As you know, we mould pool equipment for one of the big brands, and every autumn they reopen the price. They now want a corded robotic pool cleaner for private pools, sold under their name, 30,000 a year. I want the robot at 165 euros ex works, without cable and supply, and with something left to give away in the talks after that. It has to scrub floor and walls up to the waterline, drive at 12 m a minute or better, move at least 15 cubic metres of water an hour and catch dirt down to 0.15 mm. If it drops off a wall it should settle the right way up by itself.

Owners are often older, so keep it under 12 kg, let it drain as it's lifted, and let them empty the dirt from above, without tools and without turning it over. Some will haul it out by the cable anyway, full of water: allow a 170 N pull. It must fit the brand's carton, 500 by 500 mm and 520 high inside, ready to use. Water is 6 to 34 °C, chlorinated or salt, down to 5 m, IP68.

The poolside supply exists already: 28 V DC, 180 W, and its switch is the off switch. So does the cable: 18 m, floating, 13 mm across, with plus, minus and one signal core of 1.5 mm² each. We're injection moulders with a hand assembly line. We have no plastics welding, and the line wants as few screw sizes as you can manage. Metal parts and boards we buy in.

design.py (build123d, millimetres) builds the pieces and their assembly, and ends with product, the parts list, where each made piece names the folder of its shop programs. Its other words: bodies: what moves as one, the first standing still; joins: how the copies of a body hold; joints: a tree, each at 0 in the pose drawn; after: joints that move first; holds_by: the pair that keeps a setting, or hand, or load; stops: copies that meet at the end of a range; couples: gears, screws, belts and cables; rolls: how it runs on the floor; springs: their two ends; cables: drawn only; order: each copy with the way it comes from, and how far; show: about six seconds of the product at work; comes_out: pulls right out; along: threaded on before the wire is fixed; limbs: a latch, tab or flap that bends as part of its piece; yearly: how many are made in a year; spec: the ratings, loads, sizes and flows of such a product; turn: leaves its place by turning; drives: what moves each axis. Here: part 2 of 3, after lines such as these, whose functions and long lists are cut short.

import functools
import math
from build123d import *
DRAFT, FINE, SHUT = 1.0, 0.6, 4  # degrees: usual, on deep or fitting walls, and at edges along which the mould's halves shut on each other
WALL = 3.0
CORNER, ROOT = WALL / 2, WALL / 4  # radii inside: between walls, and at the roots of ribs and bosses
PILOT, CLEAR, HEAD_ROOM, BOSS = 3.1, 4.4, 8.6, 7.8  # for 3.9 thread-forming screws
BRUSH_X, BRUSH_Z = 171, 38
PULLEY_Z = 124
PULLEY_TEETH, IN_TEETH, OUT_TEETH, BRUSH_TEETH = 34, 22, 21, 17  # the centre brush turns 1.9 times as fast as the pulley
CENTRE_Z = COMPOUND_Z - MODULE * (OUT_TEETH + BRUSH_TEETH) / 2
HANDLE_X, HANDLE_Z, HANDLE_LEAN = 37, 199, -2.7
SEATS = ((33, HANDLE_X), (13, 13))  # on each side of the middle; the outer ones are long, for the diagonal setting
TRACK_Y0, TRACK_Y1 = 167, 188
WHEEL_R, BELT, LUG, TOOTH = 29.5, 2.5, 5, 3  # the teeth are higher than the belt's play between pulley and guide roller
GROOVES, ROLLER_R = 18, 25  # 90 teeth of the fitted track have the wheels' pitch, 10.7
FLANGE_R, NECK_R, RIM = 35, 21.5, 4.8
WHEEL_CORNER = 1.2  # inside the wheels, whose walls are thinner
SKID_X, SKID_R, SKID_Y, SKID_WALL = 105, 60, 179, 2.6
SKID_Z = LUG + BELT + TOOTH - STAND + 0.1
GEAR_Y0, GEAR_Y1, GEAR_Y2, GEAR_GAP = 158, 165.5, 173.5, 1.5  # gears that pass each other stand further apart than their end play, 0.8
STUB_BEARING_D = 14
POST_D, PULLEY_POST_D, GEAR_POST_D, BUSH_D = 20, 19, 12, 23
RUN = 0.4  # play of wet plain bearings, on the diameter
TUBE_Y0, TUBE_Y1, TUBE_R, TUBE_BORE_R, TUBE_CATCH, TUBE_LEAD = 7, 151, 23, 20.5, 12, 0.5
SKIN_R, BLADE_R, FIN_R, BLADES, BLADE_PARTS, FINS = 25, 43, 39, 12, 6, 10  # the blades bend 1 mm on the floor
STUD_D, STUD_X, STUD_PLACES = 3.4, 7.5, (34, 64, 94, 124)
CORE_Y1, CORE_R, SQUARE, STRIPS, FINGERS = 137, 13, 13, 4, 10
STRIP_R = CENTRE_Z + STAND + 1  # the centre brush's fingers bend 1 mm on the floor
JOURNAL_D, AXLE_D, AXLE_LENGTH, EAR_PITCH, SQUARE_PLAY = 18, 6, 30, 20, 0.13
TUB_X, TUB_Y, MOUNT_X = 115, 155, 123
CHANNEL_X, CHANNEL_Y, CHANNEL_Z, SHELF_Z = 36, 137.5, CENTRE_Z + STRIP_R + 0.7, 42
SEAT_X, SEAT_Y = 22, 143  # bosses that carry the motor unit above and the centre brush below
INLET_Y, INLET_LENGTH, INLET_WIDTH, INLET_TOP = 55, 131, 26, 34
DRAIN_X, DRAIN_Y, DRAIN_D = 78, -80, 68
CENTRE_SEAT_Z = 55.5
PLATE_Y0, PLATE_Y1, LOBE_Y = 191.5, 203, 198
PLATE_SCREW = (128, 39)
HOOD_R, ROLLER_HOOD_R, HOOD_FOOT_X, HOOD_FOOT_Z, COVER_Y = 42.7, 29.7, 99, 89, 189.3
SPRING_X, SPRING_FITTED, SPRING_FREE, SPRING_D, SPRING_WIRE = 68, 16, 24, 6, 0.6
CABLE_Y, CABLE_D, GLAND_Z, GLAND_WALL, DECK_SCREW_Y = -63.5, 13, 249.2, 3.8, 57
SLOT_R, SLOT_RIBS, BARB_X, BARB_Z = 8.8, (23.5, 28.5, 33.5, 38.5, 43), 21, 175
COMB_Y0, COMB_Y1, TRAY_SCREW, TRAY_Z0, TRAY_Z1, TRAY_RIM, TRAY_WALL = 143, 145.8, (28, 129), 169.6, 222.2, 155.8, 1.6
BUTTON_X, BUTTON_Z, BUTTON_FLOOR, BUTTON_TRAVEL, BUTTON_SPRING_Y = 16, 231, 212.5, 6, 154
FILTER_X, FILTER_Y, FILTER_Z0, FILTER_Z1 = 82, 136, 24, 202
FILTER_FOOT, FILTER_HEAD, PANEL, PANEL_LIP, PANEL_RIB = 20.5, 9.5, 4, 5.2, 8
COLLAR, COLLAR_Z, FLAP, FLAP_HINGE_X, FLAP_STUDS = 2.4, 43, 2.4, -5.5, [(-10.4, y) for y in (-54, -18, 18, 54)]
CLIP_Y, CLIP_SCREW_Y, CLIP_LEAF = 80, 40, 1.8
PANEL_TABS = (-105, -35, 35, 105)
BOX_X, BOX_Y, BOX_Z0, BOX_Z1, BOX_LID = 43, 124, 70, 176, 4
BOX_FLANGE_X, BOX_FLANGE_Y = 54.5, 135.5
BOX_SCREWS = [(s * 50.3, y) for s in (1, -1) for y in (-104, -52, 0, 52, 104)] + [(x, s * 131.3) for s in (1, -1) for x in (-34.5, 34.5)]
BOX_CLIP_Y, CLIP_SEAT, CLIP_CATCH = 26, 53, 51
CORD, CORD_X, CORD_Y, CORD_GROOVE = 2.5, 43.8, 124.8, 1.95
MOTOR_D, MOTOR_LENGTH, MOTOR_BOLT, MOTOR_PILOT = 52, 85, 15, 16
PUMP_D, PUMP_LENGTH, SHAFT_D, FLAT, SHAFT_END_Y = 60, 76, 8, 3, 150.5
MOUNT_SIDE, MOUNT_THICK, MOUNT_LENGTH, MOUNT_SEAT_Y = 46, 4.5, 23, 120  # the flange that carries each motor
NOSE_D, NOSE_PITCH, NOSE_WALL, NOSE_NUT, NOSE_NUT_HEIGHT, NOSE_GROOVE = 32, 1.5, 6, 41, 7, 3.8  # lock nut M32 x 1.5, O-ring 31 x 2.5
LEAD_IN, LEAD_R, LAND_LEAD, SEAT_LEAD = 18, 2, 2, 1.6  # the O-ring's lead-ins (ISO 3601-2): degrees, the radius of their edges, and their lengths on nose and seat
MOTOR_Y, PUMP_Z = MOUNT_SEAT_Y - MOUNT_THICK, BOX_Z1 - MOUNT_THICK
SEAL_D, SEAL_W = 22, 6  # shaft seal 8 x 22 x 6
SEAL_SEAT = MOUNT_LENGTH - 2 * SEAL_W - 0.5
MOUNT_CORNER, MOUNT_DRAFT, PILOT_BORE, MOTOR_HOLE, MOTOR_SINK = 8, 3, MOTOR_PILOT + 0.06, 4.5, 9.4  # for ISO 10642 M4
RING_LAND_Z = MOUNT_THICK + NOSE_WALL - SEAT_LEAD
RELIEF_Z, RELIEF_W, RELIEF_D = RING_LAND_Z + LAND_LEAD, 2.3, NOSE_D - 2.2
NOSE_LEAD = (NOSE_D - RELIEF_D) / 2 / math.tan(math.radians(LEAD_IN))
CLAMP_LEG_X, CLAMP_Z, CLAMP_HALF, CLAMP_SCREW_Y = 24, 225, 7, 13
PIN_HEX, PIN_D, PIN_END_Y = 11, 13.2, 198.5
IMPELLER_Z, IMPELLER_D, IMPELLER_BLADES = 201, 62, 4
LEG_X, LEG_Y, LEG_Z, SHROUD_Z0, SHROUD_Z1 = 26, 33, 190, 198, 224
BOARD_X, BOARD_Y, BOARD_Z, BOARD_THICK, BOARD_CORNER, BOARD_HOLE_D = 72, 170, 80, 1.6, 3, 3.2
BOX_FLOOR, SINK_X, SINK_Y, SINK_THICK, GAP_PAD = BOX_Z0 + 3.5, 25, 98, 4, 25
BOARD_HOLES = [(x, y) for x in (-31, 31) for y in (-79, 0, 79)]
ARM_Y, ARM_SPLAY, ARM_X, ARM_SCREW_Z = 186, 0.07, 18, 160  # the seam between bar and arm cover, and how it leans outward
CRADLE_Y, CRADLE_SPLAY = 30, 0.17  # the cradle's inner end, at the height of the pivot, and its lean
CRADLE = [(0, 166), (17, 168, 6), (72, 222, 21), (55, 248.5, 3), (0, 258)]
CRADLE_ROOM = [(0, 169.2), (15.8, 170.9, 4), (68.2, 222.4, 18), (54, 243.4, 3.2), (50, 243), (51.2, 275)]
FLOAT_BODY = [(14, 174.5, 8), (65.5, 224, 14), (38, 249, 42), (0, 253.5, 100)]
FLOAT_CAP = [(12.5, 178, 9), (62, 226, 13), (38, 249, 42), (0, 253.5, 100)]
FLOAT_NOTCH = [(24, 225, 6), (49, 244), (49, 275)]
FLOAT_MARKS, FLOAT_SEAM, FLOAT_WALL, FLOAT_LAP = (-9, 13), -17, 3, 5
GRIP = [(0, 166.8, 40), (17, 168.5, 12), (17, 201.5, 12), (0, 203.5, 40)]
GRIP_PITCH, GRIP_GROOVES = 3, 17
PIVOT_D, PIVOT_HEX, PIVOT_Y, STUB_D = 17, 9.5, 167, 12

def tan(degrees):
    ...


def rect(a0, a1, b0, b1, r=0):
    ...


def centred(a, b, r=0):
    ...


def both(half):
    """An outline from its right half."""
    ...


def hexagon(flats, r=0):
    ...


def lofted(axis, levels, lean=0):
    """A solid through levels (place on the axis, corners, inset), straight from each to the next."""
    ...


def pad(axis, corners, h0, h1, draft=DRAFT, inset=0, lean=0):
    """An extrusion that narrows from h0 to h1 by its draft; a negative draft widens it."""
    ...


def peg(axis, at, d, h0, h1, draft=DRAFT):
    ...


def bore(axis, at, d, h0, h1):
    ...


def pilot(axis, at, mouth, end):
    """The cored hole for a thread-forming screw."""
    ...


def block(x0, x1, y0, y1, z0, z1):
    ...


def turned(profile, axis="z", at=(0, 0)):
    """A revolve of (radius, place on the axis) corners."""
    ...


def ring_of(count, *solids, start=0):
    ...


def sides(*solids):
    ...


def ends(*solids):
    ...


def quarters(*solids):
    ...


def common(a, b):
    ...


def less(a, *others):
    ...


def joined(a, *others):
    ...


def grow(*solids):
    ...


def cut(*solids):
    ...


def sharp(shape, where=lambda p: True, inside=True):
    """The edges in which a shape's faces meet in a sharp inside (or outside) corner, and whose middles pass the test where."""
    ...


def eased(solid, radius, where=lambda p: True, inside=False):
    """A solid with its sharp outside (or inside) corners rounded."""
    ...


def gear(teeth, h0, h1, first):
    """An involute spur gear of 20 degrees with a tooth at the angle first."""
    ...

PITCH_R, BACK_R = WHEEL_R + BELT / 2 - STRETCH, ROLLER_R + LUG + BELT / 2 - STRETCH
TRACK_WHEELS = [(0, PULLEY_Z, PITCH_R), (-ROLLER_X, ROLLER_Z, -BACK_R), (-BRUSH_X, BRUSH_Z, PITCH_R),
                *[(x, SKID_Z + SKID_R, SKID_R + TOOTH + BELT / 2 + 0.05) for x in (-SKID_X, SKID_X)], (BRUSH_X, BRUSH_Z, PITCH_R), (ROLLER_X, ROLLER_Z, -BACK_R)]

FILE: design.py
@functools.cache
def track_path():
    """The belt's middle line from the top of the pulley, as stretches (length, start, heading, radius; 0 where straight)."""
    path, heading = [], math.pi
    for (x, z, r), (x2, z2, r2) in zip(TRACK_WHEELS + TRACK_WHEELS[:1], TRACK_WHEELS[1:] + TRACK_WHEELS[:1] + [(-1, PULLEY_Z, PITCH_R)]):
        span = math.hypot(x2 - x, z2 - z)
        leaves = math.atan2(z2 - z, x2 - x) - math.asin((r2 - r) / span)
        on = lambda a: complex(x + r * math.sin(a), z - r * math.cos(a))
        path += [(abs(r) * ((leaves - heading) * math.copysign(1, r) % math.tau), on(heading), heading, r), (math.sqrt(span**2 - (r2 - r) ** 2), on(leaves), leaves, 0)]
        heading = leaves
    return path[:-1]


def on_track(s, along=0.0, out=0.0):
    """The point s along the belt, moved along and outward from there."""
    for length, start, heading, r in track_path():
        if s <= length + 1e-6:
            break
        s -= length
    way = lambda a: complex(math.cos(a), math.sin(a))
    now = heading + (s / r if r else 0)
    p = start + (1j * r * (way(heading) - way(now)) if r else s * way(now)) + way(now) * complex(along, -out)
    return p.real, p.imag


TRACK_LENGTH = sum(stretch[0] for stretch in track_path())
TRACK_TEETH = 90
TRACK_PITCH = TRACK_LENGTH / TRACK_TEETH


def wheel_phase():
    """The angle of the belt tooth that lies nearest the tip of the front wheel."""
    x, z = max(on_track(k * TRACK_PITCH) for k in range(TRACK_TEETH))
    return math.degrees(math.atan2(z - BRUSH_Z, x - BRUSH_X))


@functools.cache
def make_track():
    def line(out):
        edges, s = [], 0
        for length, _, _, r in track_path():
            points = [on_track(s + f * length, 0, out) for f in (0, 0.5, 1)]
            edges.append(Edge.make_three_point_arc(*points) if r else Edge.make_line(points[0], points[2]))
            s += length
        return Wire(edges)

    tooth = lambda k, shape: Face(Wire.make_polygon([on_track(k * TRACK_PITCH, a, b) for a, b in shape]))
    lug, cog, width = BELT / 2 + LUG, -BELT / 2 - TOOTH, TRACK_Y1 - TRACK_Y0
    with BuildPart() as track:
        with BuildSketch():
            add(Face(line(BELT / 2), [line(-BELT / 2)]))
            add([tooth(k, [(-2.3, -0.6), (-1.4, cog), (1.4, cog), (2.3, -0.6)]) for k in range(TRACK_TEETH)])
            add([tooth(k, [(3.6, 0.5), (2.7, lug - 0.7), (1.9, lug), (-1.9, lug), (-2.7, lug - 0.7), (-3.6, 0.5)]) for k in range(0, TRACK_TEETH, 2)])
        extrude(amount=width)
    return track.part


def skid_sleeve(half, y0, y1, draft):
    """An oval about a chassis post that takes a side plate's screw."""
    x, z = PLATE_SCREW
    return pad("y", rect(x - half - 0.5, x + half + 0.5, z - half, z + half, half - 0.4), y0, y1, draft)


def make_track_skid():
    """Hangs on the chassis' posts and the side plate's stub. Its shoe presses the track's lower run on the floor, and keeps it off the centre brush's gear"""
    x, z = PLATE_SCREW
    heel, toe = SKID_X + SKID_R * tan(7), x - 2
    sole = [(heel, SKID_Z, SKID_R), (toe, SKID_Z + (toe - heel) * tan(14))]
    shoe = both(sole + [(a - 0.4, b + SKID_WALL, *r) for a, b, *r in sole[::-1]])
    web = both([(heel, SKID_Z + 1), (toe - 1, sole[1][1] + 1), (x + 5, z), (x - 4, z + 5), (80, 28, 40), (30, 28, 20), (12, CENTRE_Z + 14, 10)])
    with BuildPart() as skid:
        for way, edge, end in ((1, TRACK_Y1 - 1, 189.7), (-1, TRACK_Y0 + 1, TUB_Y + 0.3)):
            grow(pad("y", web, SKID_Y, SKID_Y + way * SKID_WALL / 2), pad("y", shoe, SKID_Y, edge, FINE), *ends(skid_sleeve(6.6, SKID_Y, end, FINE)))
        fillet(sharp(skid.part, lambda p: p.Z < z - 22 and abs(p.X) < toe - 4 and abs(p.Y - SKID_Y) < SKID_WALL), SKID_WALL / 2)
        cut(*ends(skid_sleeve(4.75, TUB_Y, 191, FINE)), bore("y", (0, CENTRE_Z), 18, SKID_Y - 2, SKID_Y + 2))
    return skid.part


def grooves(y0, y1, start):
    """The grooves that take the belt's teeth."""
    groove = [(WHEEL_R - TOOTH - 0.25, -1.75, 0.5), (WHEEL_R + 1, -3.1), (WHEEL_R + 1, 3.1), (WHEEL_R - TOOTH - 0.25, 1.75, 0.5)]
    return ring_of(GROOVES, pad("z", groove, y0, y1, -FINE), start=start)


def spokes(count, r0, r1, y0, y1):
    return ring_of(count, pad("z", rect(r0, r1, -1.1, 1.1), y0, y1, FINE))


def tube_keys(grown, y0, y1, draft):
    return ring_of(2, pad("z", rect(TUBE_BORE_R - 1.4 - 20 * grown, TUBE_BORE_R + 1, -1.25, 1.25), y0, y1, draft, -grown))


def tube_barbs(end, way):
    """Two barbs on a spigot that snap into the windows of a brush tube; way points into it from its end."""
    catch = end + way * TUBE_CATCH
    return sides(common(turned([(19.5, catch), (TUBE_BORE_R + 0.45, catch), (TUBE_BORE_R + 0.4, catch + way), (TUBE_BORE_R - 0.3, catch + 4 * way), (19.5, catch + 4 * way)]),
                        block(-3, 3, 0, 30, 0, 160)))


@functools.cache
def make_brush_wheel():
    web, end, fit = TRACK_Y0 - 1, PLATE_Y0 - 1.5, TUBE_BORE_R - 0.1
    with BuildPart() as wheel:
        add(turned([(0, web - 2.6), (0, web), (WHEEL_R - RIM, web), (WHEEL_R - RIM + 0.3, end), (WHEEL_R - 0.26, end), (WHEEL_R, web),
                    (FLANGE_R - 0.6, web), (FLANGE_R, web - 1), (FLANGE_R - 0.15, 158.3), (FLANGE_R - 1, 157.3),
                    (32.4, 157.3), (32.2, web - 2.6), (NECK_R + 0.1, web - 2.6), (NECK_R - 0.05, TUBE_Y1),
                    (fit, TUBE_Y1), (fit - 0.18, 134), (TUBE_BORE_R - 0.8, 133), (18.4, 133), (18, web - 2.6)]))
        fillet(sharp(wheel.part, lambda p: TUBE_Y1 + 1 < p.Z < web - 1), WHEEL_CORNER)
        grow(peg("z", (0, 0), STUB_BEARING_D + 5.2, web - 1, end - 1, FINE), *spokes(6, 8, WHEEL_R - 4, web - 1, end - 6))
        fillet(sharp(wheel.part, lambda p: web - 1 < p.Z < end - 7 and math.hypot(p.X, p.Y) < WHEEL_R - 1), ROOT)
        grow(*tube_barbs(TUBE_Y1, -1))
        cut(eased(peg("z", (0, 0), STUB_BEARING_D - 0.35, web, end + 2, -FINE), WHEEL_CORNER), *grooves(web, end + 1, 0), *tube_keys(0.1, TUBE_Y1, 130, -FINE))
        cut(*ring_of(6, bore("z", (13.6, 0), 6, web - 3, web + 1), start=30))  # flood and drain the roller
    return wheel.part


def make_brush_cap():
    fit = TUBE_BORE_R - 0.1
    with BuildPart() as cap:
        add(turned([(0, 4.3), (FLANGE_R - 0.5, 4.3), (FLANGE_R, 4.8), (FLANGE_R - 0.1, TUBE_Y0), (fit, TUBE_Y0),
                    (fit - 0.18, 24), (TUBE_BORE_R - 0.8, 25), (18.4, 25), (18.1, TUBE_Y0), (0, TUBE_Y0)]))
        grow(peg("z", (0, 0), 11.4, 6, 17))
        fillet(sharp(cap.part, lambda p: math.hypot(p.X, p.Y) < fit - 1), WHEEL_CORNER)
        fillet(sharp(cap.part), TUBE_LEAD + 0.1)
        grow(*tube_barbs(TUBE_Y0, 1))
        cut(turned([(0, 4), (AXLE_D / 2 + 0.9, 4), (AXLE_D / 2 + 0.13, 5), (AXLE_D / 2 + 0.27, 18), (0, 18)]), *tube_keys(0.1, TUBE_Y0, 27, -FINE))
        cut(*ring_of(6, bore("z", (12, 0), 9, 4, TUBE_Y0 + 1), start=30))  # flood and drain the roller
    return cap.part


def make_brush_tube():
    """With two keys inside for wheel and cap, and two outside and rows of stud holes for the skin"""
    middle = (TUBE_Y0 + TUBE_Y1) / 2
    with BuildPart() as tube:
        add(bore("z", (0, 0), 2 * TUBE_R, TUBE_Y0, TUBE_Y1))
        grow(*ends(block(TUBE_R - 1, TUBE_R + 0.9, -1.2, 1.2, TUBE_Y0, TUBE_Y1)))
        for end, way in ((TUBE_Y0, 1), (TUBE_Y1, -1)):
            cut(less(peg("z", (0, 0), 2 * TUBE_BORE_R, end, middle, FINE), *tube_keys(0, end, middle, -FINE)),
                peg("z", (0, 0), 2 * (TUBE_BORE_R + TUBE_LEAD), end, end + 3 * way, 45))  # with a lead-in that clears the radius at the spigots' roots
        cut(*sides(*[pad("y", rect(-3.4, 3.4, z, z + 4.6), 19, TUBE_R + 1, -DRAFT) for z in (TUBE_Y0 + TUBE_CATCH - 0.1, TUBE_Y1 - TUBE_CATCH - 4.5)]))
        cut(*quarters(*[peg("y", (STUD_X, z), STUD_D, 17, TUBE_R, -DRAFT) for z in STUD_PLACES]))
    return tube.part


@functools.cache
def make_brush_skin():
    """A wrap with slit wiper blades and rows of slanted fins, buttoned on along its seam and changed in place."""
    y0, y1 = TUBE_Y0 + 1, TUBE_Y1 - 0.5
    part, step = (y1 - y0) / BLADE_PARTS, (y1 - y0) / FINS
    blade = less(pad("z", [(SKIN_R - 1, -1.05), (BLADE_R, -0.55), (BLADE_R, 0.55), (SKIN_R - 1, 1.05)], y0, y1, 0),
                 *[block(SKIN_R + 5, 45, -2, 2, y0 + k * part - 0.65, y0 + k * part + 0.65) for k in range(1, BLADE_PARTS)])
    fin = pad("x", centred(0.9, 4.6), SKIN_R - 1.2, FIN_R, 1.5).rotate(Axis.X, 42)
    stud = [(0, 14.5), (1.2, 14.5), (STUD_D / 2 + 0.6, 16.9), (STUD_D / 2 + 0.6, 17.6), (STUD_D / 2, 17.6), (STUD_D / 2, 22.6), (0, 22.6)]
    with BuildPart() as skin:
        add(turned([(TUBE_R - 0.3, y0), (SKIN_R, y0), (SKIN_R, y1), (TUBE_R - 0.3, y1)]))  # drawn tight by its studs
        grow(*ring_of(1, *ends(*[turned(stud, "y", (STUD_X, z)) for z in STUD_PLACES]), start=-180 / BLADES))
        cut(block(TUBE_R - 1, SKIN_R + 1, -0.55, 0.55, y0 - 1, y1 + 1).rotate(Axis.Z, 70.2))  # the seam
        grow(*ring_of(BLADES, blade, start=180 / BLADES), *ring_of(BLADES, *[fin.translate((0, 0, y0 + (k + 0.5) * step)) for k in range(FINS)]))
        cut(*ring_of(2, block(0, TUBE_R + 0.5, -1.25, 1.25, y0 - 1, y1 + 1), start=-180 / BLADES))
    return skin.part


def make_support(reach):
    """Holds the axle pin between two brush halves; reach is its distance from the chassis"""
    with BuildPart() as support:
        add(pad("z", [(-reach, -EAR_PITCH + 5), (-reach + 3, -EAR_PITCH + 5), (2, -5.5), (2, 5.5), (-reach + 3, EAR_PITCH - 5), (-reach, EAR_PITCH - 5)], -1.6, 1.6, 0))
        for way in (1, -1):
            grow(peg("z", (0, 0), 13, 0, way * 3.9), pad("z", rect(-reach, -reach + 3, -EAR_PITCH - 4.5, EAR_PITCH + 4.5), 0, way * 4, FINE))
        cut(bore("z", (0, 0), AXLE_D - 0.04, -5, 5), *[bore("x", (s * EAR_PITCH, 0), CLEAR, -reach - 1, -reach + 4) for s in (1, -1)])
    return support.part


def make_roller_support():
    return make_support(BRUSH_X - MOUNT_X)


def make_centre_support():
    return make_support(CENTRE_SEAT_Z - CENTRE_Z)


def make_guide_roller():
    r = (POST_D + RUN) / 2
    with BuildPart() as roller:
        add(turned([(r + 0.1, TUB_Y + 0.5), (r + 2.4, TUB_Y + 0.5), (r + 2.7, 180), (ROLLER_R - 2.7, 180), (ROLLER_R - 2.4, 158),
                    (ROLLER_R + 0.1, 158), (ROLLER_R - 0.15, 181), (ROLLER_R - 0.8, 182.2), (ROLLER_R - 2, 182.7),
                    (17.5, 182.7), (17.3, 186.5), (15.3, 186.5), (15.1, 182.7), (r + 2.3, 182.7), (r + 2.1, COVER_Y - 0.5), (r - 0.25, COVER_Y - 0.5)]))
        fillet(sharp(roller.part, lambda p: p.Z < 181), WHEEL_CORNER)
    return roller.part


@functools.cache
def make_drive_pulley():
    face, web, end, r = GEAR_Y1 - GEAR_GAP, 176.5, TRACK_Y1 + 0.5, (BUSH_D + RUN) / 2
    with BuildPart() as pulley:
        add(gear(PULLEY_TEETH, GEAR_Y0, face, 90))
        grow(peg("z", (0, 0), 2 * WHEEL_R, face, end, FINE))
        cut(turned([(0, 150), (28.6, 150), (28.4, face - 2.9), (WHEEL_R - RIM + 0.2, face - 2.1), (WHEEL_R - RIM, web), (0, web)]),
            peg("z", (0, 0), 2 * (WHEEL_R - RIM), web + WALL, end + 1, -FINE))
        grow(peg("z", (0, 0), 2 * r + 5.4, web + 1, GEAR_Y0 - 0.5, FINE), peg("z", (0, 0), 18, web + 1, 185.7), *spokes(6, r + 1, WHEEL_R - 4, web + 1, face + 0.5))
        fillet(sharp(pulley.part, lambda p: math.hypot(p.X, p.Y) < WHEEL_R - 0.5 and not face - 1 < p.Z < web + 1), WHEEL_CORNER)
        fillet(sharp(pulley.part, lambda p: math.hypot(p.X, p.Y) < WHEEL_R - 0.5 and p.Z > face + 1), ROOT)
        cut(eased(peg("z", (0, 0), 2 * r, web, 150, -FINE), 1), pad("z", hexagon(PIN_HEX + 0.15), web - 1, end, -FINE), *grooves(face, end + 1, -90))
    return pulley.part


def make_pulley_bush():
    """Floats between post and pulley, and takes their wear"""
    with BuildPart() as bush:
        add(turned([(PULLEY_POST_D / 2 + 0.27, TUB_Y + ROOT), (PULLEY_POST_D / 2 + 0.27 + ROOT, TUB_Y), (15, TUB_Y), (15, GEAR_Y0 - 0.9), (BUSH_D / 2 + 0.1, GEAR_Y0 - 0.9),
                    (BUSH_D / 2 - 0.1, 175.4), (BUSH_D / 2 - 0.6, 176), (PULLEY_POST_D / 2 + 0.05, 176)]))
    return bush.part


def shaft_flat(grown, h0, h1, draft=0.0):
    """A motor shaft's end, with its two flats."""
    return common(peg("z", (0, 0), SHAFT_D + 2 * grown, h0, h1, draft), pad("z", centred(FLAT + grown, 9), h0, h1, draft))


def make_drive_pin():
    """Couples a gear motor's flats to the pulley's hexagon. Its end is the pulley's outer journal, in the side plate"""
    with BuildPart() as pin:
        add(bore("z", (0, 0), PIN_D, 139, 176.2))
        grow(pad("z", hexagon(PIN_HEX), 176.2, 185.8, FINE), bore("z", (0, 0), 8, 185, 187), peg("z", (0, 0), 10.6, 186.9, PIN_END_Y))
        cut(shaft_flat(0.03, SHAFT_END_Y + 0.5, 138, -FINE), peg("z", (0, 0), 6, SHAFT_END_Y, 172), peg("z", (0, 0), 4.2, 175, PIN_END_Y + 1, -FINE))
    return pin.part


@functools.cache
def make_compound_gear():
    r = (GEAR_POST_D + RUN) / 2
    with BuildPart() as compound:
        add(gear(IN_TEETH, GEAR_Y0, GEAR_Y1, -90 + 180 / IN_TEETH))
        grow(gear(OUT_TEETH, GEAR_Y1, GEAR_Y2, 90))
        cut(turned([(r + 2.4, GEAR_Y0 - 1), (16.8, GEAR_Y0 - 1), (16.6, GEAR_Y1 - 1.5), (r + 2.6, GEAR_Y1 - 1.5)]),
            turned([(r + 2.6, GEAR_Y1 + 1.5), (15.6, GEAR_Y1 + 1.5), (15.8, GEAR_Y2 + 1), (r + 2.4, GEAR_Y2 + 1)]))
        grow(peg("z", (0, 0), 2 * r + 4.8, GEAR_Y2 - 1, GEAR_Y2 + 1.1))
        cut(peg("z", (0, 0), 2 * r + 0.16, GEAR_Y0 - 1, GEAR_Y2 + 2, FINE))
    return compound.part


def square(grown, h0, h1, draft):
    return pad("z", centred(SQUARE / 2, SQUARE / 2, 2), h0, h1, draft, -grown)


@functools.cache
def make_brush_gear():
    """Gear, journal and square spigot of a centre brush half"""
    face = GEAR_Y1 + GEAR_GAP
    with BuildPart() as pinion:
        add(gear(BRUSH_TEETH, face, GEAR_Y2, -90 + 180 / BRUSH_TEETH))
        grow(peg("z", (0, 0), JOURNAL_D + 0.3, face + 0.3, CORE_Y1, FINE), square(-SQUARE_PLAY, CORE_Y1, CORE_Y1 - 3, 0), square(-SQUARE_PLAY, CORE_Y1 - 3, CORE_Y1 - 16, DRAFT))
        cut(turned([(0, 115), (3.8, 115), (4.1, CORE_Y1 + 3), (6.2, CORE_Y1 + 3), (6.55, face + 2.8), (11.6, face + 2.8), (11.8, GEAR_Y2 + 1), (0, GEAR_Y2 + 1)]))
    return pinion.part


def make_centre_core():
    """Extruded, with T-grooves for the strips"""
    with BuildPart() as core:
        with BuildSketch(Plane.XY.offset(TUBE_Y0)):
            Circle(CORE_R)
            RectangleRounded(SQUARE, SQUARE, 2, mode=Mode.SUBTRACT)
            with PolarLocations(CORE_R - 3, STRIPS):
                Rectangle(2.4, 6, mode=Mode.SUBTRACT)
            with PolarLocations(CORE_R - 1, STRIPS):
                Rectangle(3, 2.4, mode=Mode.SUBTRACT)
        extrude(amount=CORE_Y1 - TUBE_Y0)
    return core.part


def make_centre_strip():
    y0, y1, foot = TUBE_Y0 + 0.2, CORE_Y1 - 0.3, CORE_R - 3
    step = (y1 - y0) / FINGERS
    half = [(foot - 1.1, 2.85), (foot + 1.1, 2.85), (foot + 1.1, 1.1), (CORE_R + 1, 1.1), (STRIP_R, 0.6)]
    with BuildPart() as strip:
        with BuildSketch(Plane.XY.offset(y0)):
            Polygon(*[(a, s * b) for s in (1, -1) for a, b in half[::-s]], align=None)
        extrude(amount=y1 - y0)
        cut(*[block(CORE_R + 4, STRIP_R + 1, -2, 2, y0 + k * step - 1, y0 + k * step + 1) for k in range(FINGERS + 1)])
    return strip.part


def make_centre_cap():
    with BuildPart() as cap:
        add(peg("z", (0, 0), 2 * CORE_R, TUBE_Y0, 4.3))
        grow(square(-SQUARE_PLAY, TUBE_Y0, TUBE_Y0 + 3, 0), square(-SQUARE_PLAY, TUBE_Y0 + 3, TUBE_Y0 + 13, DRAFT))
        cut(turned([(0, 4), (AXLE_D / 2 + 0.9, 4), (AXLE_D / 2 + 0.13, 5), (AXLE_D / 2 + 0.31, 22), (0, 22)]))
    return cap.part


def make_centre_bearing():
    top, y0, y1 = CENTRE_Z - SHELF_Z, CORE_Y1 + 0.5, GEAR_Y1 + GEAR_GAP - 0.3
    with BuildPart() as bearing:
        add(peg("z", (0, 0), 23.8, y0, y1, FINE))
        grow(pad("z", rect(-SEAT_X - 5, SEAT_X + 5, top, top + WALL), y0, SEAT_Y + 5.5, FINE))
        cut(peg("z", (0, 0), JOURNAL_D + RUN - 0.3, y0 - 1, y1 + 1, -FINE), *ends(bore("y", (SEAT_X, SEAT_Y), CLEAR, top - 1, top + 4)))
    return bearing.part


# ---- Filters and valves, drawn about the middle of the filter bay
def filter_wedge(grown=0.0):
    return pad("y", both([(FILTER_FOOT + grown, FILTER_Z0), (FILTER_HEAD + grown, FILTER_Z1)]), -150, 150, 0)


def frame_mouth():
    """The way through a filter's floor and collar: a socket for the chassis' ridge, the flap's opening and the holes of its studs."""
    a, b, top = INLET_WIDTH / 2, INLET_LENGTH / 2, COLLAR_Z - COLLAR
    socket = lofted("z", [(z, centred(a, b, 5), inset) for z, inset in ((FILTER_Z0 - 1, -2), (FILTER_Z0 + 2.4, -0.25), (top, 0))])
    opening = pad("z", rect(FLAP_HINGE_X - 2, a - 0.3, 2 - b, b - 2, 4), top - 1, COLLAR_Z + 1)
    return joined(eased(socket, 0.8, lambda p: p.Z > top - 1), opening, *[bore("z", at, 3, top - 1, COLLAR_Z + 1) for at in FLAP_STUDS]).translate((0, INLET_Y, 0))


def frame_collar():
    a, b = INLET_WIDTH / 2 + COLLAR, INLET_LENGTH / 2 + COLLAR
    drafted = joined(*ends(pad("x", rect(-b, b, FILTER_Z0 + 1, COLLAR_Z), 0, a + 1, FINE)))
    return common(drafted, pad("z", centred(a, b + 0.1, 7.5), FILTER_Z0, COLLAR_Z + 1, 0)).translate((0, INLET_Y, 0))


@functools.cache
def make_filter_frame():
    rim = rect(-FILTER_Y, FILTER_Y, FILTER_Z0, FILTER_Z1, 3)
    ledge = FILTER_FOOT + PANEL + 1.6
    with BuildPart() as frame:
        add(common(joined(*ends(less(pad("x", rim, 0, 30, FINE), pad("x", rim, 0, 31, -FINE, 3.1)))), filter_wedge()))
        grow(*ends(pad("x", rect(-FILTER_Y + 4, FILTER_Y - 4, FILTER_Z0, FILTER_Z0 + 3.05), 0, ledge, FINE),
                   less(pad("x", rect(-19, 19, FILTER_Z1 - 1, FILTER_Z1 + 9.4, 2), 0, 7), pad("x", rect(-16.5, 16.5, FILTER_Z1, FILTER_Z1 + 7, 1), 0, 8, -DRAFT)),  # lifting loop
                   *sides(less(pad("x", rect(FILTER_Y - 1, FILTER_Y + 4, 130, 165, 1), 0, 8), pad("x", rect(FILTER_Y, FILTER_Y + 2, 132, 163), 0, 9, -DRAFT)))))
        grow(*sides(bore("z", (0, CLIP_SCREW_Y), BOSS, FILTER_Z1 - 12, FILTER_Z1 - 1)), frame_collar())
        fillet(sharp(frame.part, lambda p: abs(p.Y - INLET_Y) < 1 and p.Z < FILTER_Z0 + 4 and abs(p.X) > INLET_WIDTH / 2), COLLAR / 2)
        cut(frame_mouth(), *sides(pilot("z", (0, CLIP_SCREW_Y), FILTER_Z1 + 1, FILTER_Z1 - 13)),
            *ends(*[block(FILTER_FOOT - 0.4, FILTER_FOOT + 3, y - 10.2, y + 10.2, FILTER_Z0 - 1, FILTER_Z0 + 4) for y in PANEL_TABS]))
    return frame.part


PANEL_HEIGHT, MESH = 174.6, 0.5


def make_filter_mesh():
    """Polyester mesh of 100 microns"""
    with BuildPart() as mesh:
        with BuildSketch():
            RectangleRounded(2 * FILTER_Y - 11.4, PANEL_HEIGHT - 10, 2)
        extrude(amount=MESH)
    return mesh.part

@functools.cache
def make_filter_panel():
    """A frame with a star of arched ribs, moulded on the mesh. Its lip reaches further into the filter frame than 4 kPa of suction bows its sides"""
    a, b = FILTER_Y, PANEL_HEIGHT / 2
    slant = math.degrees(math.atan2(b - 7, a - 7))
    arch = lambda length: both([(length + 1, 0), (length + 1, PANEL - 0.6), (length / 3, PANEL_RIB)])
    with BuildPart() as panel:
        add(less(pad("z", centred(a, b, 3), 0, PANEL), pad("z", centred(a - 8, b - 8, 2), -1, PANEL + 1, -DRAFT)))
        grow(*[common(pad("z", centred(length, 1.7), 0, PANEL_RIB + 1, 2), pad("y", arch(length), -2, 2, 0)).rotate(Axis.Z, turn)
               for turn, length in ((0, a - 5), (90, b - 5), (slant, math.hypot(a - 7, b - 7)), (-slant, math.hypot(a - 7, b - 7)))])
        grow(*[pad("z", rect(y - 10, y + 10, -b - 2.8, -b + 1), 0, 2.4) for y in PANEL_TABS])
        grow(less(pad("z", centred(a - 3.3, b - 2.6, 1), 0, -PANEL_LIP), pad("z", centred(a - 5.6, b - 4.9, 1), 0, -PANEL_LIP - 1, -DRAFT), block(-a, a, -b, -b + 8, -9, 1)))
        grow(peg("z", (0, 0), 14, 0, PANEL_RIB))
        cut(peg("z", (0, 0), 9, PANEL_RIB + 1, 2.6), make_filter_mesh())
    return panel.part


def make_filter_clip():
    """A leaf whose jaws hold the heads of both panels against the frame. A panel pushed home lifts it by ramps of 30 degrees; lifted 3.6 by a finger (4 N), it lets them out"""
    grip, screw = FILTER_HEAD + PANEL + 0.45, CLIP_SCREW_Y - CLIP_Y
    jaw = [(grip - 0.35, 0), (grip - 0.1, -4), (grip + 0.7, -4), (grip + 0.7 + 4 / tan(30), 0)]
    with BuildPart() as clip:
        add(pad("z", centred(grip + 8, 7, 2), 0, 2.8))
        grow(*quarters(common(pad("y", jaw, 2, 7, 0), pad("z", rect(0, 30, 3.2, 5.6), 0, -4))))
        grow(pad("z", rect(-4.5, 4.5, screw - 5, -6, 1), 0, CLIP_LEAF), pad("z", rect(-9, 9, 4, 6.2, 0.5), 2, 6))
        cut(bore("z", (0, screw), CLEAR, -1, 4))
    return clip.part


def make_inlet_valve():
    """A flap buttoned on the filter's collar, which lifts out with the dirt. It is moulded flat and presses on the rim; 0.4 kPa of suction opens it"""
    seat, under = COLLAR_Z - 0.2, COLLAR_Z - COLLAR
    stud = [(0, under - 4.5), (1, under - 4.5), (2.1, under - 0.8), (2.1, under), (1.5, under), (1.5, seat + 1), (0, seat + 1)]
    with BuildPart() as valve:
        add(pad("z", centred(INLET_WIDTH / 2 + COLLAR, INLET_LENGTH / 2 + COLLAR, 7.5), seat, seat + FLAP))
        cut(pad("z", rect(FLAP_HINGE_X - 1.5, FLAP_HINGE_X + 1.5, -80, 80), seat + 0.9, seat + FLAP + 1, -10))  # its hinge
        grow(*[turned(stud, "z", at) for at in FLAP_STUDS])
    return valve.part


def make_drain_valve():
    """An umbrella under the floor: suction holds it shut, and it lets the water out when the cleaner is lifted"""
    with BuildPart() as valve:
        add(turned([(0, -2.2), (12, -2.2), (DRAIN_D / 2, -1.2), (DRAIN_D / 2, 0), (2.5, 0), (2.5, WALL), (3.1, WALL), (3.1, WALL + 0.8), (1.5, 8), (0, 8)]))
    return valve.part


# ---- Motor unit
MOTOR_SCREWS = [(a * MOTOR_BOLT, b * MOTOR_BOLT) for a in (1, -1) for b in (1, -1)]


def cord_line(half_width, z0, z1):
    line = centred(CORD_X, CORD_Y, 11)
    return less(pad("z", line, z0, z1, -2, -half_width), pad("z", line, z0, z1, 2, half_width))


def clip_seats(z):
    """Notches in the flanges, which keep the clips out of the filters' way"""
    return quarters(pad("z", rect(CLIP_SEAT, 60, BOX_CLIP_Y - 11.4, BOX_CLIP_Y + 11.4), BOX_Z1, z, -DRAFT))


def nose_hole(seat):
    """The profile of the way for a motor flange's nose through a wall, from its inner face, with the O-ring's seat outside."""
    r, ring, face = NOSE_D / 2 + 0.15, NOSE_D / 2 + 0.8 * CORD, seat + NOSE_WALL
    return [(0, seat - 3), (r, seat - 3), (r + 0.06, face - NOSE_GROOVE), (ring - 0.02, face - NOSE_GROOVE), (ring + 0.02, face - SEAT_LEAD),
            (ring + 0.02 + (SEAT_LEAD + 0.5) * tan(LEAD_IN), face + 0.5), (0, face + 0.5)]


@functools.cache
def make_motor_flange():
    """Carries a motor inside the box, on screws that stay dry. Its nose holds two shaft seals and leads the motor's heat into the water.
    The greased O-ring goes over the thread on a thin sleeve, and climbs a rounded lead-in to its land"""
    r, root, pilot_r = NOSE_D / 2, RELIEF_D / 2, PILOT_BORE / 2
    with BuildPart() as flange:
        add(pad("z", centred(MOUNT_SIDE / 2, MOUNT_SIDE / 2, MOUNT_CORNER), 0, MOUNT_THICK, MOUNT_DRAFT))
        grow(turned([(0, 1), (r, 1), (r, RING_LAND_Z), (r - LAND_LEAD * tan(LEAD_IN), RELIEF_Z), (root, RELIEF_Z), (root, RELIEF_Z + RELIEF_W), (r, RELIEF_Z + RELIEF_W),
                     (r, MOUNT_LENGTH - NOSE_LEAD), (root, MOUNT_LENGTH), (0, MOUNT_LENGTH)]))
        fillet([e for e in flange.edges().filter_by(GeomType.CIRCLE) if min(abs(e.arc_center.Z - z) for z in (RING_LAND_Z, MOUNT_LENGTH - NOSE_LEAD)) < 0.01], LEAD_R)
        cut(turned([(0, 0), (pilot_r + 0.5, 0), (pilot_r, 0.5), (pilot_r, SEAL_SEAT), (SEAL_D / 2, SEAL_SEAT),
                    (SEAL_D / 2, MOUNT_LENGTH - 1), (SEAL_D / 2 + 0.4, MOUNT_LENGTH), (0, MOUNT_LENGTH)]))
        with Locations(*[(x, y, MOUNT_THICK) for x, y in MOTOR_SCREWS]):
            CounterSinkHole(MOTOR_HOLE / 2, MOTOR_SINK / 2, MOUNT_THICK + 1, 90)
    return flange.part


@functools.cache
def box_room():
    floor = BOX_FLOOR
    half, low = MOUNT_SIDE / 2, PULLEY_Z - MOUNT_SIDE / 2
    standing = [*quarters(pad("z", rect(half + 0.1, half + 3.9, MOTOR_Y + 0.3, BOX_Y + 1), floor - 1, PULLEY_Z + MOTOR_BOLT + 2, FINE)),  # ribs that take the motor flanges' torque
                *[peg("z", at, 6.4, floor - 1, BOARD_Z) for at in BOARD_HOLES], *sides(pad("z", rect(-BOX_X, BOX_X, SINK_Y + ROOT, SINK_Y + ROOT + 2.2), floor - 1, floor + 3)),
                *quarters(pad("z", rect(SINK_X + ROOT, BOX_X, 39, 41.2), floor - 1, floor + 3))]
    seat = rect(NOSE_D / 2 + 0.6, half + 1, MOUNT_SEAT_Y, BOX_Y)  # of a motor flange
    room = eased(pad("z", centred(BOX_X - 3.5, BOX_Y - 3, 6), BOX_Z1 + 1, floor, FINE), CORNER, lambda p: p.Z < BOX_Z1)
    return less(eased(less(room, *standing), ROOT, lambda p: p.Z < BOX_Z1), *quarters(pad("z", seat, low, PULLEY_Z + half, 0), pad("z", seat, low, floor - 1, -FINE)))


@functools.cache
def make_motor_box():
    under, axis = BOX_Z1 - 4.2, (0, PULLEY_Z)
    foot = common(pad("y", rect(SEAT_X - 7.4, SEAT_X + 7.4, BOX_Z0, 100), BOX_Y - 1, SEAT_Y + 5.5, FINE),
                  pad("x", [(BOX_Y - 1, BOX_Z0), (BOX_Y - 1, BOX_Z0 + 26), (SEAT_Y + 5.5, BOX_Z0 + 4.6), (SEAT_Y + 5.5, BOX_Z0)], 0, 40, 0))
    pocket = pad("y", rect(SEAT_X - 4.7, SEAT_X + 4.7, BOX_Z0 + 3.4, 110, 0.9), BOX_Y - 1, SEAT_Y + 6, -FINE)  # leaves each foot two gussets
    with BuildPart() as box:
        add(common(pad("z", centred(BOX_X, BOX_Y + 1.5, 9), BOX_Z1, BOX_Z0, FINE), block(-60, 60, -BOX_Y, BOX_Y, 0, 200)))
        grow(common(pad("z", centred(BOX_FLANGE_X, BOX_FLANGE_Y, 12), BOX_Z1, under),
                    pad("x", both([(BOX_Y - 4, under), (BOX_FLANGE_Y + 1, under + 0.3), (BOX_FLANGE_Y + 1, 180)]), -60, 60, 0)))
        fillet(sharp(box.part), CORNER)
        grow(*ends(*[common(pad("z", rect(BOX_X - 4, BOX_FLANGE_X - 0.1, y - 1.7, y + 1.7), under + 1, BOX_Z0 + 4, FINE),
                            pad("y", [(30, 60), (43, 60), (46, 125), (56, 166), (56, 176), (30, 176)], -120, 120, 0))
                     for x, y in BOX_SCREWS[:5]]))  # ribs against the depth, which also lead a rising filter past the bosses
        grow(*sides(peg("y", axis, NOSE_NUT + 1, BOX_Y - 1, MOUNT_SEAT_Y + NOSE_WALL)), *quarters(less(foot, pocket)))
        fillet(sharp(box.part, lambda p: BOX_Z0 + 6 < p.Z < under - 6), ROOT)
        grow(*[peg("z", at, BOSS, under + 1, BOX_Z1 - (14.5 if abs(at[0]) > BOX_X else 11)) for at in BOX_SCREWS],
             *quarters(pad("z", rect(29.2, 39.6, BOX_Y - 2, BOX_Y + 0.4, 1), under + 1, BOX_Z1 - 13)))
        cut(box_room(), eased(cord_line(1.65, BOX_Z1 - CORD_GROOVE, BOX_Z1 + 1), 0.3, lambda p: p.Z < BOX_Z1))
        cut(*sides(turned(nose_hole(MOUNT_SEAT_Y), "y", axis)),
            *[pilot("z", at, BOX_Z1 + 1, BOX_Z1 - 12) for at in BOX_SCREWS], *[bore("z", at, 2.3, BOARD_Z - 7, BOARD_Z + 1) for at in BOARD_HOLES],
            *quarters(bore("z", (SEAT_X, SEAT_Y), CLEAR, BOX_Z0 - 1, BOX_Z0 + 5)),
            *quarters(pad("z", rect(CLIP_CATCH - 3.6, CLIP_CATCH + 0.02, BOX_CLIP_Y - 11.4, BOX_CLIP_Y + 11.4), under + 0.9, under - 1, -DRAFT)), *clip_seats(under - 1))
    return box.part


@functools.cache
def make_box_lid():
    top, legs = BOX_Z1 + BOX_LID, [(s * x, y) for s in (1, -1) for x, y in ((LEG_X, LEG_Y), (LEG_X, -LEG_Y), (CLAMP_LEG_X, CABLE_Y))]
    with BuildPart() as lid:
        add(pad("z", centred(BOX_FLANGE_X, BOX_FLANGE_Y, 12), BOX_Z1, top))
        grow(less(pad("z", centred(BOX_X + 1, BOX_Y + 1, 10), top - 1, top + 5), pad("z", centred(BOX_X - 1.4, BOX_Y - 1.4, 7.6), top - 1, top + 6, -DRAFT)),
             *[pad("z", rect(-BOX_X, BOX_X, y - 1.2, y + 1.2), top - 1, top + 4.5) for y in (-105, -86, 52, 78, 104)])
        grow(peg("z", (0, 0), NOSE_NUT + 1, top - 1, BOX_Z1 + NOSE_WALL), *[peg("z", at, BOSS + 0.4, top - 1, LEG_Z) for at in legs])
        grow(*ends(pad("z", rect(MOUNT_SIDE / 2 + 0.3, MOUNT_SIDE / 2 + 2.8, -14, 14), BOX_Z1 + 1, PUMP_Z + 0.7)))  # take the pump's torque
        grow(less(pad("z", centred(BOX_X - 3.8, BOX_Y - 3.3, 5.7), BOX_Z1 + 1, BOX_Z1 - 2.5, 3),
                  pad("z", centred(BOX_X - 6, BOX_Y - 5.5, 3.5), BOX_Z1 + 1, BOX_Z1 - 3, -3)))  # spigot
        fillet(sharp(lid.part, lambda p: abs(p.Z - top) < 0.01 or abs(p.Z - BOX_Z1) < 0.01 and MOUNT_SIDE / 2 + 2 < max(abs(p.X), abs(p.Y) - BOX_Y + BOX_X) < BOX_X - 5), ROOT)
        cut(turned(nose_hole(BOX_Z1)), bore("z", (0, CABLE_Y), 20.3, 170, 190), *clip_seats(top + 1),
            *[bore("z", at, CLEAR, 170, top + 1) for at in BOX_SCREWS], *[pilot("z", at, LEG_Z + 1, top - 1.2) for at in legs])
    return lid.part


def make_cable_clamp():
    """One half of the clamp that grips the cable above its plug, and leads a pull on it into the motor unit"""
    leg, y = (CLAMP_LEG_X, 0), CLAMP_SCREW_Y
    with BuildPart() as clamp:
        for end in (CLAMP_Z + CLAMP_HALF, CLAMP_Z - CLAMP_HALF):
            grow(common(peg("z", (0, 0), CABLE_D + 5.6, CLAMP_Z, end), pad("z", rect(0, 20, -20, 20), CLAMP_Z, end, FINE)),
                 pad("z", rect(0, WALL, -y - 4.6, y + 4.6), CLAMP_Z, end, FINE), pad("z", rect(8, CLAMP_LEG_X - 5, -1.6, 1.6), CLAMP_Z, end))
        grow(peg("z", leg, 13.6, CLAMP_Z, CLAMP_Z + CLAMP_HALF, FINE), peg("z", leg, 13.6, CLAMP_Z, LEG_Z, FINE), bore("x", (-y, CLAMP_Z), BOSS, 1, 11.5))
        cut(*[peg("z", (0, 0), CABLE_D - 0.8, CLAMP_Z, CLAMP_Z + way * (CLAMP_HALF + 1), -4) for way in (1, -1)],  # a waist that bites 0.4 into the jacket
            peg("z", leg, HEAD_ROOM - 0.4, LEG_Z + WALL, CLAMP_Z + CLAMP_HALF + 1, -FINE), bore("z", leg, CLEAR, LEG_Z - 1, LEG_Z + 4),
            bore("x", (y, CLAMP_Z), CLEAR, -1, WALL + 1), pilot("x", (-y, CLAMP_Z), -1, 12))
    return clamp.part


def make_box_clip():
    """Holds lid and flange together beside the pump"""
    low, high = BOX_Z1 - 4.2, BOX_Z1 + BOX_LID
    plain = [(CLIP_SEAT + 1.8, high + 2), (48, high + 2), (47, high + 1), (48, high), (CLIP_SEAT + 0.02, high)]
    barbed = [(CLIP_SEAT + 0.02, low), (CLIP_CATCH, low), (CLIP_CATCH, low + 0.8), (CLIP_CATCH - 2, low + 0.8),
              (CLIP_CATCH - 4, low - 0.4), (CLIP_CATCH - 3.4, low - 2), (CLIP_SEAT + 0.6, low - 2), (CLIP_SEAT + 1.8, low)]
    with BuildPart() as clip:
        grow(*sides(pad("y", plain + barbed, 0, 11, FINE)))
    return clip.part


def blade_section(r, under=None):
    """An impeller blade's section at the radius r, or all that lies under its middle."""
    half, rise = 0.62 * r + 0.5, 4.7  # a pitch of 46: 17 m3/h at 2800 rpm and 0.14 N m, 0.2 N m on a clogged filter; it turns clockwise from above
    mid = IMPELLER_Z + 8
    if under:
        return r, [(-half - (mid - rise - under) * tan(SHUT), under), (half + (mid + rise - under) * tan(SHUT), under), (half, mid + rise), (-half, mid - rise)], 0
    return r, [(-half, mid - rise - 1), (half, mid + rise - 1), (half, mid + rise + 1.4), (-half, mid - rise + 1.4)], 0


def under_blades():
    return ring_of(IMPELLER_BLADES, lofted("x", [blade_section(5, 190), blade_section(IMPELLER_D, 190)]))


@functools.cache
def make_impeller():
    top = IMPELLER_Z + 18
    with BuildPart() as impeller:
        add(common(joined(*ring_of(IMPELLER_BLADES, lofted("x", [blade_section(5), blade_section(IMPELLER_D / 2 + 1)]))), bore("z", (0, 0), IMPELLER_D, 190, 230)))
        grow(peg("z", (0, 0), 15, IMPELLER_Z, top), *[common(peg("z", (0, 0), 15.1, IMPELLER_Z, top, -DRAFT), room) for room in under_blades()])
        cut(shaft_flat(0.03, top - 3, IMPELLER_Z - 1, -FINE), bore("z", (0, 0), CLEAR, top - 4, top + 1))
    return impeller.part


@functools.cache
def make_shroud():
    r = IMPELLER_D / 2 + 1
    with BuildPart() as shroud:
        add(turned([(r + 1.6, SHROUD_Z0), (r + 3.2, SHROUD_Z0), (r + 2.4, SHROUD_Z1), (r - 1.2, SHROUD_Z1), (r - 0.1, SHROUD_Z1 - 5), (r + 0.2, SHROUD_Z0 + 3)]))
        grow(*quarters(peg("z", (LEG_X, LEG_Y), 13.6, SHROUD_Z0, SHROUD_Z1 - 2, FINE), peg("z", (LEG_X, LEG_Y), 13.6, SHROUD_Z0, LEG_Z, FINE)),
             *quarters(pad("z", rect(r + 1.8, 37.5, -1.5, 1.5), SHROUD_Z0, SHROUD_Z1 - 3, FINE).rotate(Axis.Z, math.degrees(math.atan2(LEG_Y, LEG_X)))))
        grow(*ring_of(16, pad("z", rect(r + 1.55, r + 3.15, -1.3, 1.3), SHROUD_Z0, BOX_Z1 + BOX_LID + 2, FINE)))  # keep fingers out of the intake
        cut(*quarters(peg("z", (LEG_X, LEG_Y), HEAD_ROOM - 0.2, LEG_Z + WALL, SHROUD_Z1, -FINE), bore("z", (LEG_X, LEG_Y), CLEAR, LEG_Z - 1, LEG_Z + 4)))
    return shroud.part


FOAM, FLOAT_HOLES = 12, [(NOSE_NUT + 4, (0, 0))]


def make_inner_float():
    """Closed-cell foam between motor box and chassis wall, pushed over the corners of a flange's nut"""
    with BuildPart() as block_of_foam:
        with BuildSketch():
            with Locations((0, 5)):
                RectangleRounded(2 * BOX_X, 68, 6)
        extrude(amount=FOAM)
        cut(*[bore("z", at, d, -1, FOAM + 1) for d, at in FLOAT_HOLES])
    return block_of_foam.part


def make_heat_spreader():
    """Flat bar that leads the drivers' heat into the floor of the box"""
    with BuildPart() as bar:
        with BuildSketch():
            Rectangle(2 * SINK_X, 2 * SINK_Y)
        extrude(amount=SINK_THICK)
    return bar.part


def make_board():
    with BuildPart() as board:
        with BuildSketch():
            RectangleRounded(BOARD_X, BOARD_Y, BOARD_CORNER)
            with Locations(*BOARD_HOLES):
                Circle(BOARD_HOLE_D / 2, mode=Mode.SUBTRACT)
        extrude(amount=BOARD_THICK)
    return board.part


# ---- Handle, drawn about its pivot axis
def arm_pad(corners, y0, y1, draft=FINE, inset=0.0):
    """An extrusion across the cleaner between two planes that lean as the arm's seam does."""
    return pad("y", corners, ARM_Y + y0, ARM_Y + y1, draft, inset, ARM_SPLAY)


def inboard(y):
    """All that lies inboard of the cradle's slanted end, and y more."""
    return pad("y", rect(-90, 90, 150, 290), -20, CRADLE_Y + y, 0, lean=CRADLE_SPLAY)


ARM = both([(ARM_X, -18, 17), (ARM_X, 172)])
PIVOT_SEAT = 180


def handle_room():
    """The inside of one cradle, arm and half of the grip, open toward the arm cover."""
    hub, boss = peg("y", (0, 0), 15, 160, PIVOT_SEAT), peg("y", (0, ARM_SCREW_Z), BOSS + 0.6, 160, ARM_Y + ARM_SCREW_Z * ARM_SPLAY, FINE)
    cradle = eased(less(arm_pad(both(CRADLE_ROOM), 1, -150), inboard(WALL)), CORNER, lambda p: p.Y < 100 and p.Z < 240)
    arm = eased(arm_pad(both([(ARM_X - 2.8, -15.2, 14.2), (ARM_X - 2.8, 176)]), 1, -11.3), CORNER, lambda p: p.Y - ARM_SPLAY * p.Z < ARM_Y - 10 and p.Z < 170)
    gusset = lofted("y", [(y, rect(-x, x, z, 176, CORNER), 0) for y, x, z in ((120, 9, 166.5), (160, 11, 165.6), (175, 12, 160), (187, 12.5, 146))])
    notch = pad("y", both(FLOAT_NOTCH), 85, 55, FINE, 0.4)
    grip = eased(pad("y", both(GRIP), 199, 1.5, FINE, 1.4), CORNER, lambda p: p.Y < 2)
    well = eased(less(peg("y", (0, 0), 27.7, 178, PIVOT_Y + 4), hub), CORNER, lambda p: p.Y < 175)
    return joined(cradle, less(arm, hub, boss), less(gusset, boss), notch, grip, well)


@functools.cache
def make_handle_bar():
    seam = lambda z: ARM_Y + ARM_SPLAY * z
    crown = lambda z: [(-ARM_X - 1, seam(z) + 5), (-ARM_X - 1, seam(z) - 9.5), (-ARM_X + 5, seam(z) - 14, 6),
                       (0, seam(z) - 14.4), (ARM_X - 5, seam(z) - 14, 6), (ARM_X + 1, seam(z) - 9.5), (ARM_X + 1, seam(z) + 5)]
    gusset = [(112, 172), (116, 163.5), (seam(162) - 14.2, 162.2, 24), (seam(125) - 14.2, 125), (seam(125) - 6, 125), (seam(172) - 6, 172)]
    flare = lofted("y", [(54, both(GRIP), 0.3), (66, both([(a, max(b, 171), r) for a, b, r in GRIP[:1]] + [(17, 172, 12), *GRIP[2:]]), -3.5)])
    blend = eased(joined(flare, less(block(-30, 30, 50, 68, 160, 215), inboard(0).rotate(Axis.Z, FINE))), CORNER, inside=True)  # the grip's collar runs into the cradle
    collar = common(common(blend, arm_pad(both(CRADLE), 0, -150)), block(0, 40, 40, 80, 150, 220))
    with BuildPart() as half:
        add(less(arm_pad(both(CRADLE), 0, -150), *ends(common(inboard(0).rotate(Axis.Z, FINE), block(0, 100, -50, 150, 100, 300)))))
        grow(common(arm_pad(ARM, 0, -16), lofted("z", [(z, crown(z), 0) for z in (-20, 174)])), *ends(lofted("x", [(0, gusset, 0), (12, gusset, 0.4), (ARM_X - 1.5, gusset, 2.8)])),
             turned([(0, PIVOT_Y), (PIVOT_D / 2, PIVOT_Y), (16.4, PIVOT_Y + 2), (16.5, 175), (0, 175)], "y"), pad("y", both(GRIP), 0, 66, 0), *ends(collar))
        skin = less(pad("y", both(GRIP), 0, 54, 0, -1), pad("y", both(GRIP), 0, 54, 0, 0.3))
        cut(*[common(skin, groove) for k in range(GRIP_GROOVES)
              for groove in ends(pad("x", rect(GRIP_PITCH * (k + 0.5) - 0.6, GRIP_PITCH * (k + 0.5) + 0.6, 171, 197), 10, 18, -DRAFT))])
        cut(handle_room(), pad("y", hexagon(PIVOT_HEX + 0.1, 1), 160, PIVOT_SEAT + 1, -FINE), pilot("y", (0, ARM_SCREW_Z), 198, 174))
        fillet(sharp(half.part, lambda p: abs(abs(p.X) - ARM_X + 1.5) < 0.1 and 140 < p.Y < 160), 1)  # between cradle and gusset
        fillet(sharp(half.part, lambda p: abs(p.X) < 5 and 125 < p.Y < 180 and abs(p.Z - ARM_SCREW_Z) < 8), ROOT)  # at the screw's boss
    with BuildPart() as bar:
        grow(*sides(half.part))
    return bar.part


FORK = both([*FLOAT_CAP[:2], (50.5, 237), (50.5, 275)])


def arm_form(under):
    """The arm cover's outside, or what lies under it by so much."""
    outline = both([(ARM_X, -18, 17), (ARM_X, 168.9, 12), *CRADLE[2:]])
    step = pad("x", [(ARM_Y + ARM_SPLAY * z + y - under, z) for y, z in ((11.5, -30), (11.5, 64), (14.6, 72), (30, 72), (30, -30))], -30, 30, 0)
    return less(lofted("y", [(ARM_Y - bool(under), outline, under), (ARM_Y + 9 - 0.4 * under, outline, under + 0.2),
                             (ARM_Y + 14 - under, outline, 3.4 + 0.3 * under)], ARM_SPLAY), step)


def prise_notch():
    return arm_pad(rect(-6, 6, -20, -12), -1, 1.8, 3)


@functools.cache
def make_arm_cover():
    upper = ARM_Y + ARM_SCREW_Z * ARM_SPLAY
    room = eased(less(arm_form(2.4), arm_pad(FORK, -2, 20, -FINE, -2.2)), 1, lambda p: p.Y - ARM_SPLAY * p.Z > ARM_Y + 8 and p.Z < ARM_SCREW_Z + 5)
    with BuildPart() as cover:
        add(arm_form(0))
        cut(less(room, peg("y", (0, 0), 13.4, 200, 170), peg("y", (0, ARM_SCREW_Z), 13.4, 215, 190)), arm_pad(FORK, 16, -2, -FINE, 0.35))
        fillet([e for e in sharp(cover.part) if e.is_closed], ROOT)
        grow(common(peg("y", (0, 0), 13.4, 200, 170), block(-9, 9, PIVOT_SEAT, ARM_Y + 3, -9, 9)))
        for z, seat, face in ((0, PIVOT_SEAT, ARM_Y + 11.5), (ARM_SCREW_Z, upper, upper + 14)):
            cut(turned([(0, seat - 5), (CLEAR / 2, seat - 5), (CLEAR / 2, seat + WALL), (4.1, seat + WALL), (4.3, face - 1.2), (6.2, face + 1), (0, face + 1)], "y", (0, z)))
        cut(block(-7.5, 7.5, 180, upper, ARM_SCREW_Z - 7.5, ARM_SCREW_Z + 7.5), prise_notch())
    return cover.part


def float_scoop(y, way, under=0.0):
    """The thumb scoop in a float's end at y; way points into the float."""
    plan = lambda half, length, r: [(half + 1.5, y - 15 * way, 1), (half, y + length * way, r), (-half, y + length * way, r), (-half - 1.5, y - 15 * way, 1)]
    return lofted("z", [(238.5 - under, plan(8, 5, 7), -under / 2), (241.5 - 0.7 * under, plan(12.5, 9.5, 11), -0.8 * under), (257, plan(22, 20, 20), -under)])


def float_form(under):
    inner = CRADLE_Y + CRADLE_SPLAY * 245
    step = less(inboard(WALL + 0.8 + under), pad("y", both(FLOAT_NOTCH), 90, 50, FINE, 1.2 + under))
    return less(arm_pad(both(FLOAT_BODY), FLOAT_SEAM + bool(under), -150, FINE, under), inboard(under + 0.3), step, float_scoop(inner, 1, under))


def float_step(play=0.0):
    """The lap at which cap and body are joined; solvent cement fills its play and seals it"""
    return arm_pad(both(FLOAT_BODY), FLOAT_SEAM + 0.5, FLOAT_SEAM - FLOAT_LAP + 3 * play, FINE, FLOAT_WALL / 2 - 0.05 + play)


def float_marks(depth):
    return [pad("z", rect(x - 1.2, x + 1.2, 169, 175), 252.6 - 0.1 * abs(x) + depth, 280, -DRAFT) for x in FLOAT_MARKS]


@functools.cache
def make_float_body():
    with BuildPart() as body:
        add(float_form(0))
        fillet(sharp(body.part, lambda p: p.Z < 238), CORNER)
        cut(eased(float_form(FLOAT_WALL), CORNER, lambda p: p.Y < 120), eased(float_step(), 0.4), *float_marks(-0.8))
        fillet(sharp(body.part, lambda p: p.Y - ARM_SPLAY * p.Z > ARM_Y + FLOAT_SEAM - 0.1 and abs(p.X) < 1 and 175.5 < p.Z < 177, inside=False), 0.6)  # leads the cap's lap in
    return body.part


def cap_scoop(under):
    return float_scoop(ARM_Y + ARM_SPLAY * 245 + 17.5, -1, 0.8 * under)


def cap_form(under):
    levels = [(ARM_Y - 1 - 3 * bool(under), under + 0.4), (ARM_Y + 15 - 0.6 * under, under + 0.66), (ARM_Y + 17 - under, 2 + 0.6 * under)]
    skirt = arm_pad(both(FLOAT_BODY), FLOAT_SEAM - bool(under), -0.3 - under, FINE, under)  # trapped by the arm cover
    return less(joined(skirt, lofted("y", [(y, both(FLOAT_CAP), inset) for y, inset in levels], ARM_SPLAY)), cap_scoop(under))


def cap_room():
    """The hollow of a float cap, which narrows under the step in a gentle bend"""
    between = [tuple(a + 0.35 * (b - a) for a, b in zip(p, q)) for p, q in zip(FLOAT_BODY, FLOAT_CAP)]
    levels = [(FLOAT_SEAM - FLOAT_LAP - 1, FLOAT_BODY, -0.05), (-8.5, FLOAT_BODY, 0.1), (-4.5, between, 0.2), (-1.5, FLOAT_CAP, 0.4), (14, FLOAT_CAP, 0.66)]
    room = lofted("y", [(ARM_Y + y, both(outline), FLOAT_WALL + inset) for y, outline, inset in levels], ARM_SPLAY)
    return eased(less(room, cap_scoop(FLOAT_WALL)), CORNER, lambda p: p.Y - ARM_SPLAY * p.Z > ARM_Y)


@functools.cache
def make_float_cap():
    with BuildPart() as cap:
        add(cap_form(0))
        grow(float_step(0.08))
        cut(cap_room())
        fillet(sharp(cap.part, lambda p: p.Y - ARM_SPLAY * p.Z < ARM_Y - 10), 0.6)
    return cap.part


def make_handle_pivot():
    with BuildPart() as pivot:
        add(turned([(0, COMB_Y0 + 0.2), (STUB_D / 2 - 0.3, COMB_Y0 + 0.2), (STUB_D / 2, COMB_Y0 + 0.5), (STUB_D / 2 + 0.1, 152.8), (10.5, 152.8),
                    (10.5, 155.6), (PIVOT_D / 2, 155.6), (PIVOT_D / 2 - 0.1, PIVOT_Y), (0, PIVOT_Y)]))
        grow(pad("z", hexagon(PIVOT_HEX + 0.1, 1.3), PIVOT_Y, PIVOT_SEAT - 0.1, FINE))
        cut(peg("z", (0, 0), 8.4, COMB_Y0, PIVOT_Y - 2.5), pilot("z", (0, 0), PIVOT_SEAT + 1, 160))
    return pivot.part


def button_rim(y):
    """The height at y of a button's lower edge, which stops on the ledge of the upper body."""
    return BUTTON_FLOOR + BUTTON_TRAVEL + (y - 153) * tan(SHUT)


@functools.cache
def make_handle_latch():
    """A button with a comb whose four seats hold the pivot; pressed down, it lets the pivot slide. The comb stands far enough in for a handle set diagonally."""
    r, deep, shoulder = STUB_D / 2 + 0.5, STUB_D / 2 + 0.2, BUTTON_X + 2.2
    comb = [(BARB_X - 5, BARB_Z + 3.6), (BARB_X - 3.4, 186), (45.5, 188, 2), (45.5, 216, 4), (shoulder, 216), (shoulder, 222), (BUTTON_X - 0.2, 222), (BUTTON_X - 0.2, BUTTON_Z - 1)]
    with BuildPart() as latch:
        add(pad("y", both(comb), COMB_Y1, COMB_Y0))
        cut(block(-HANDLE_X - r, HANDLE_X + r, 140, 160, HANDLE_Z - 0.5, HANDLE_Z + deep + BUTTON_TRAVEL + 0.4), block(-13.7, 13.7, 140, 160, 205, BUTTON_Z),
            *ends(*[pad("y", [(a - r, HANDLE_Z - deep, 5.6), (b + r, HANDLE_Z - deep, 5.6), (b + r, HANDLE_Z + 1), (a - r, HANDLE_Z + 1)], 140, 160, 0) for a, b in SEATS]))
        button = lambda y, inset, rim: (y, rect(-BUTTON_X, BUTTON_X, rim - inset, BUTTON_Z + 0.2, 1.5), inset)
        grow(less(lofted("y", [button(COMB_Y0, 0.05, button_rim(COMB_Y1) + 0.05), button(COMB_Y1, 0, button_rim(COMB_Y1)), button(160, 0.2, button_rim(160)), button(161.5, 1.1, button_rim(160) + 0.9)]),
                  eased(pad("y", rect(-13.4, 13.4, 210, BUTTON_FLOOR + SPRING_FITTED), 159, 140, -FINE), 1.2, lambda p: p.Y > COMB_Y0)))
        grow(*ends(pad("y", rect(13.7, shoulder, 216, 222), COMB_Y1, 152.5), pad("y", rect(7, 9.4, BARB_Z + 4, BARB_Z + 9), COMB_Y1, TRAY_RIM)))  # slide on the side wall
        grow(*ends(pad("y", rect(3.4, 5.2, 226, 229.5), 160, 148)))  # the spring's seat
        grow(*[peg("z", (x, y), 2.2, BUTTON_Z - 0.5, BUTTON_Z + 0.35, 30) for x in range(-10, 11, 5) for y in (148, 152.3, 156.6)])  # grip dots
    return latch.part
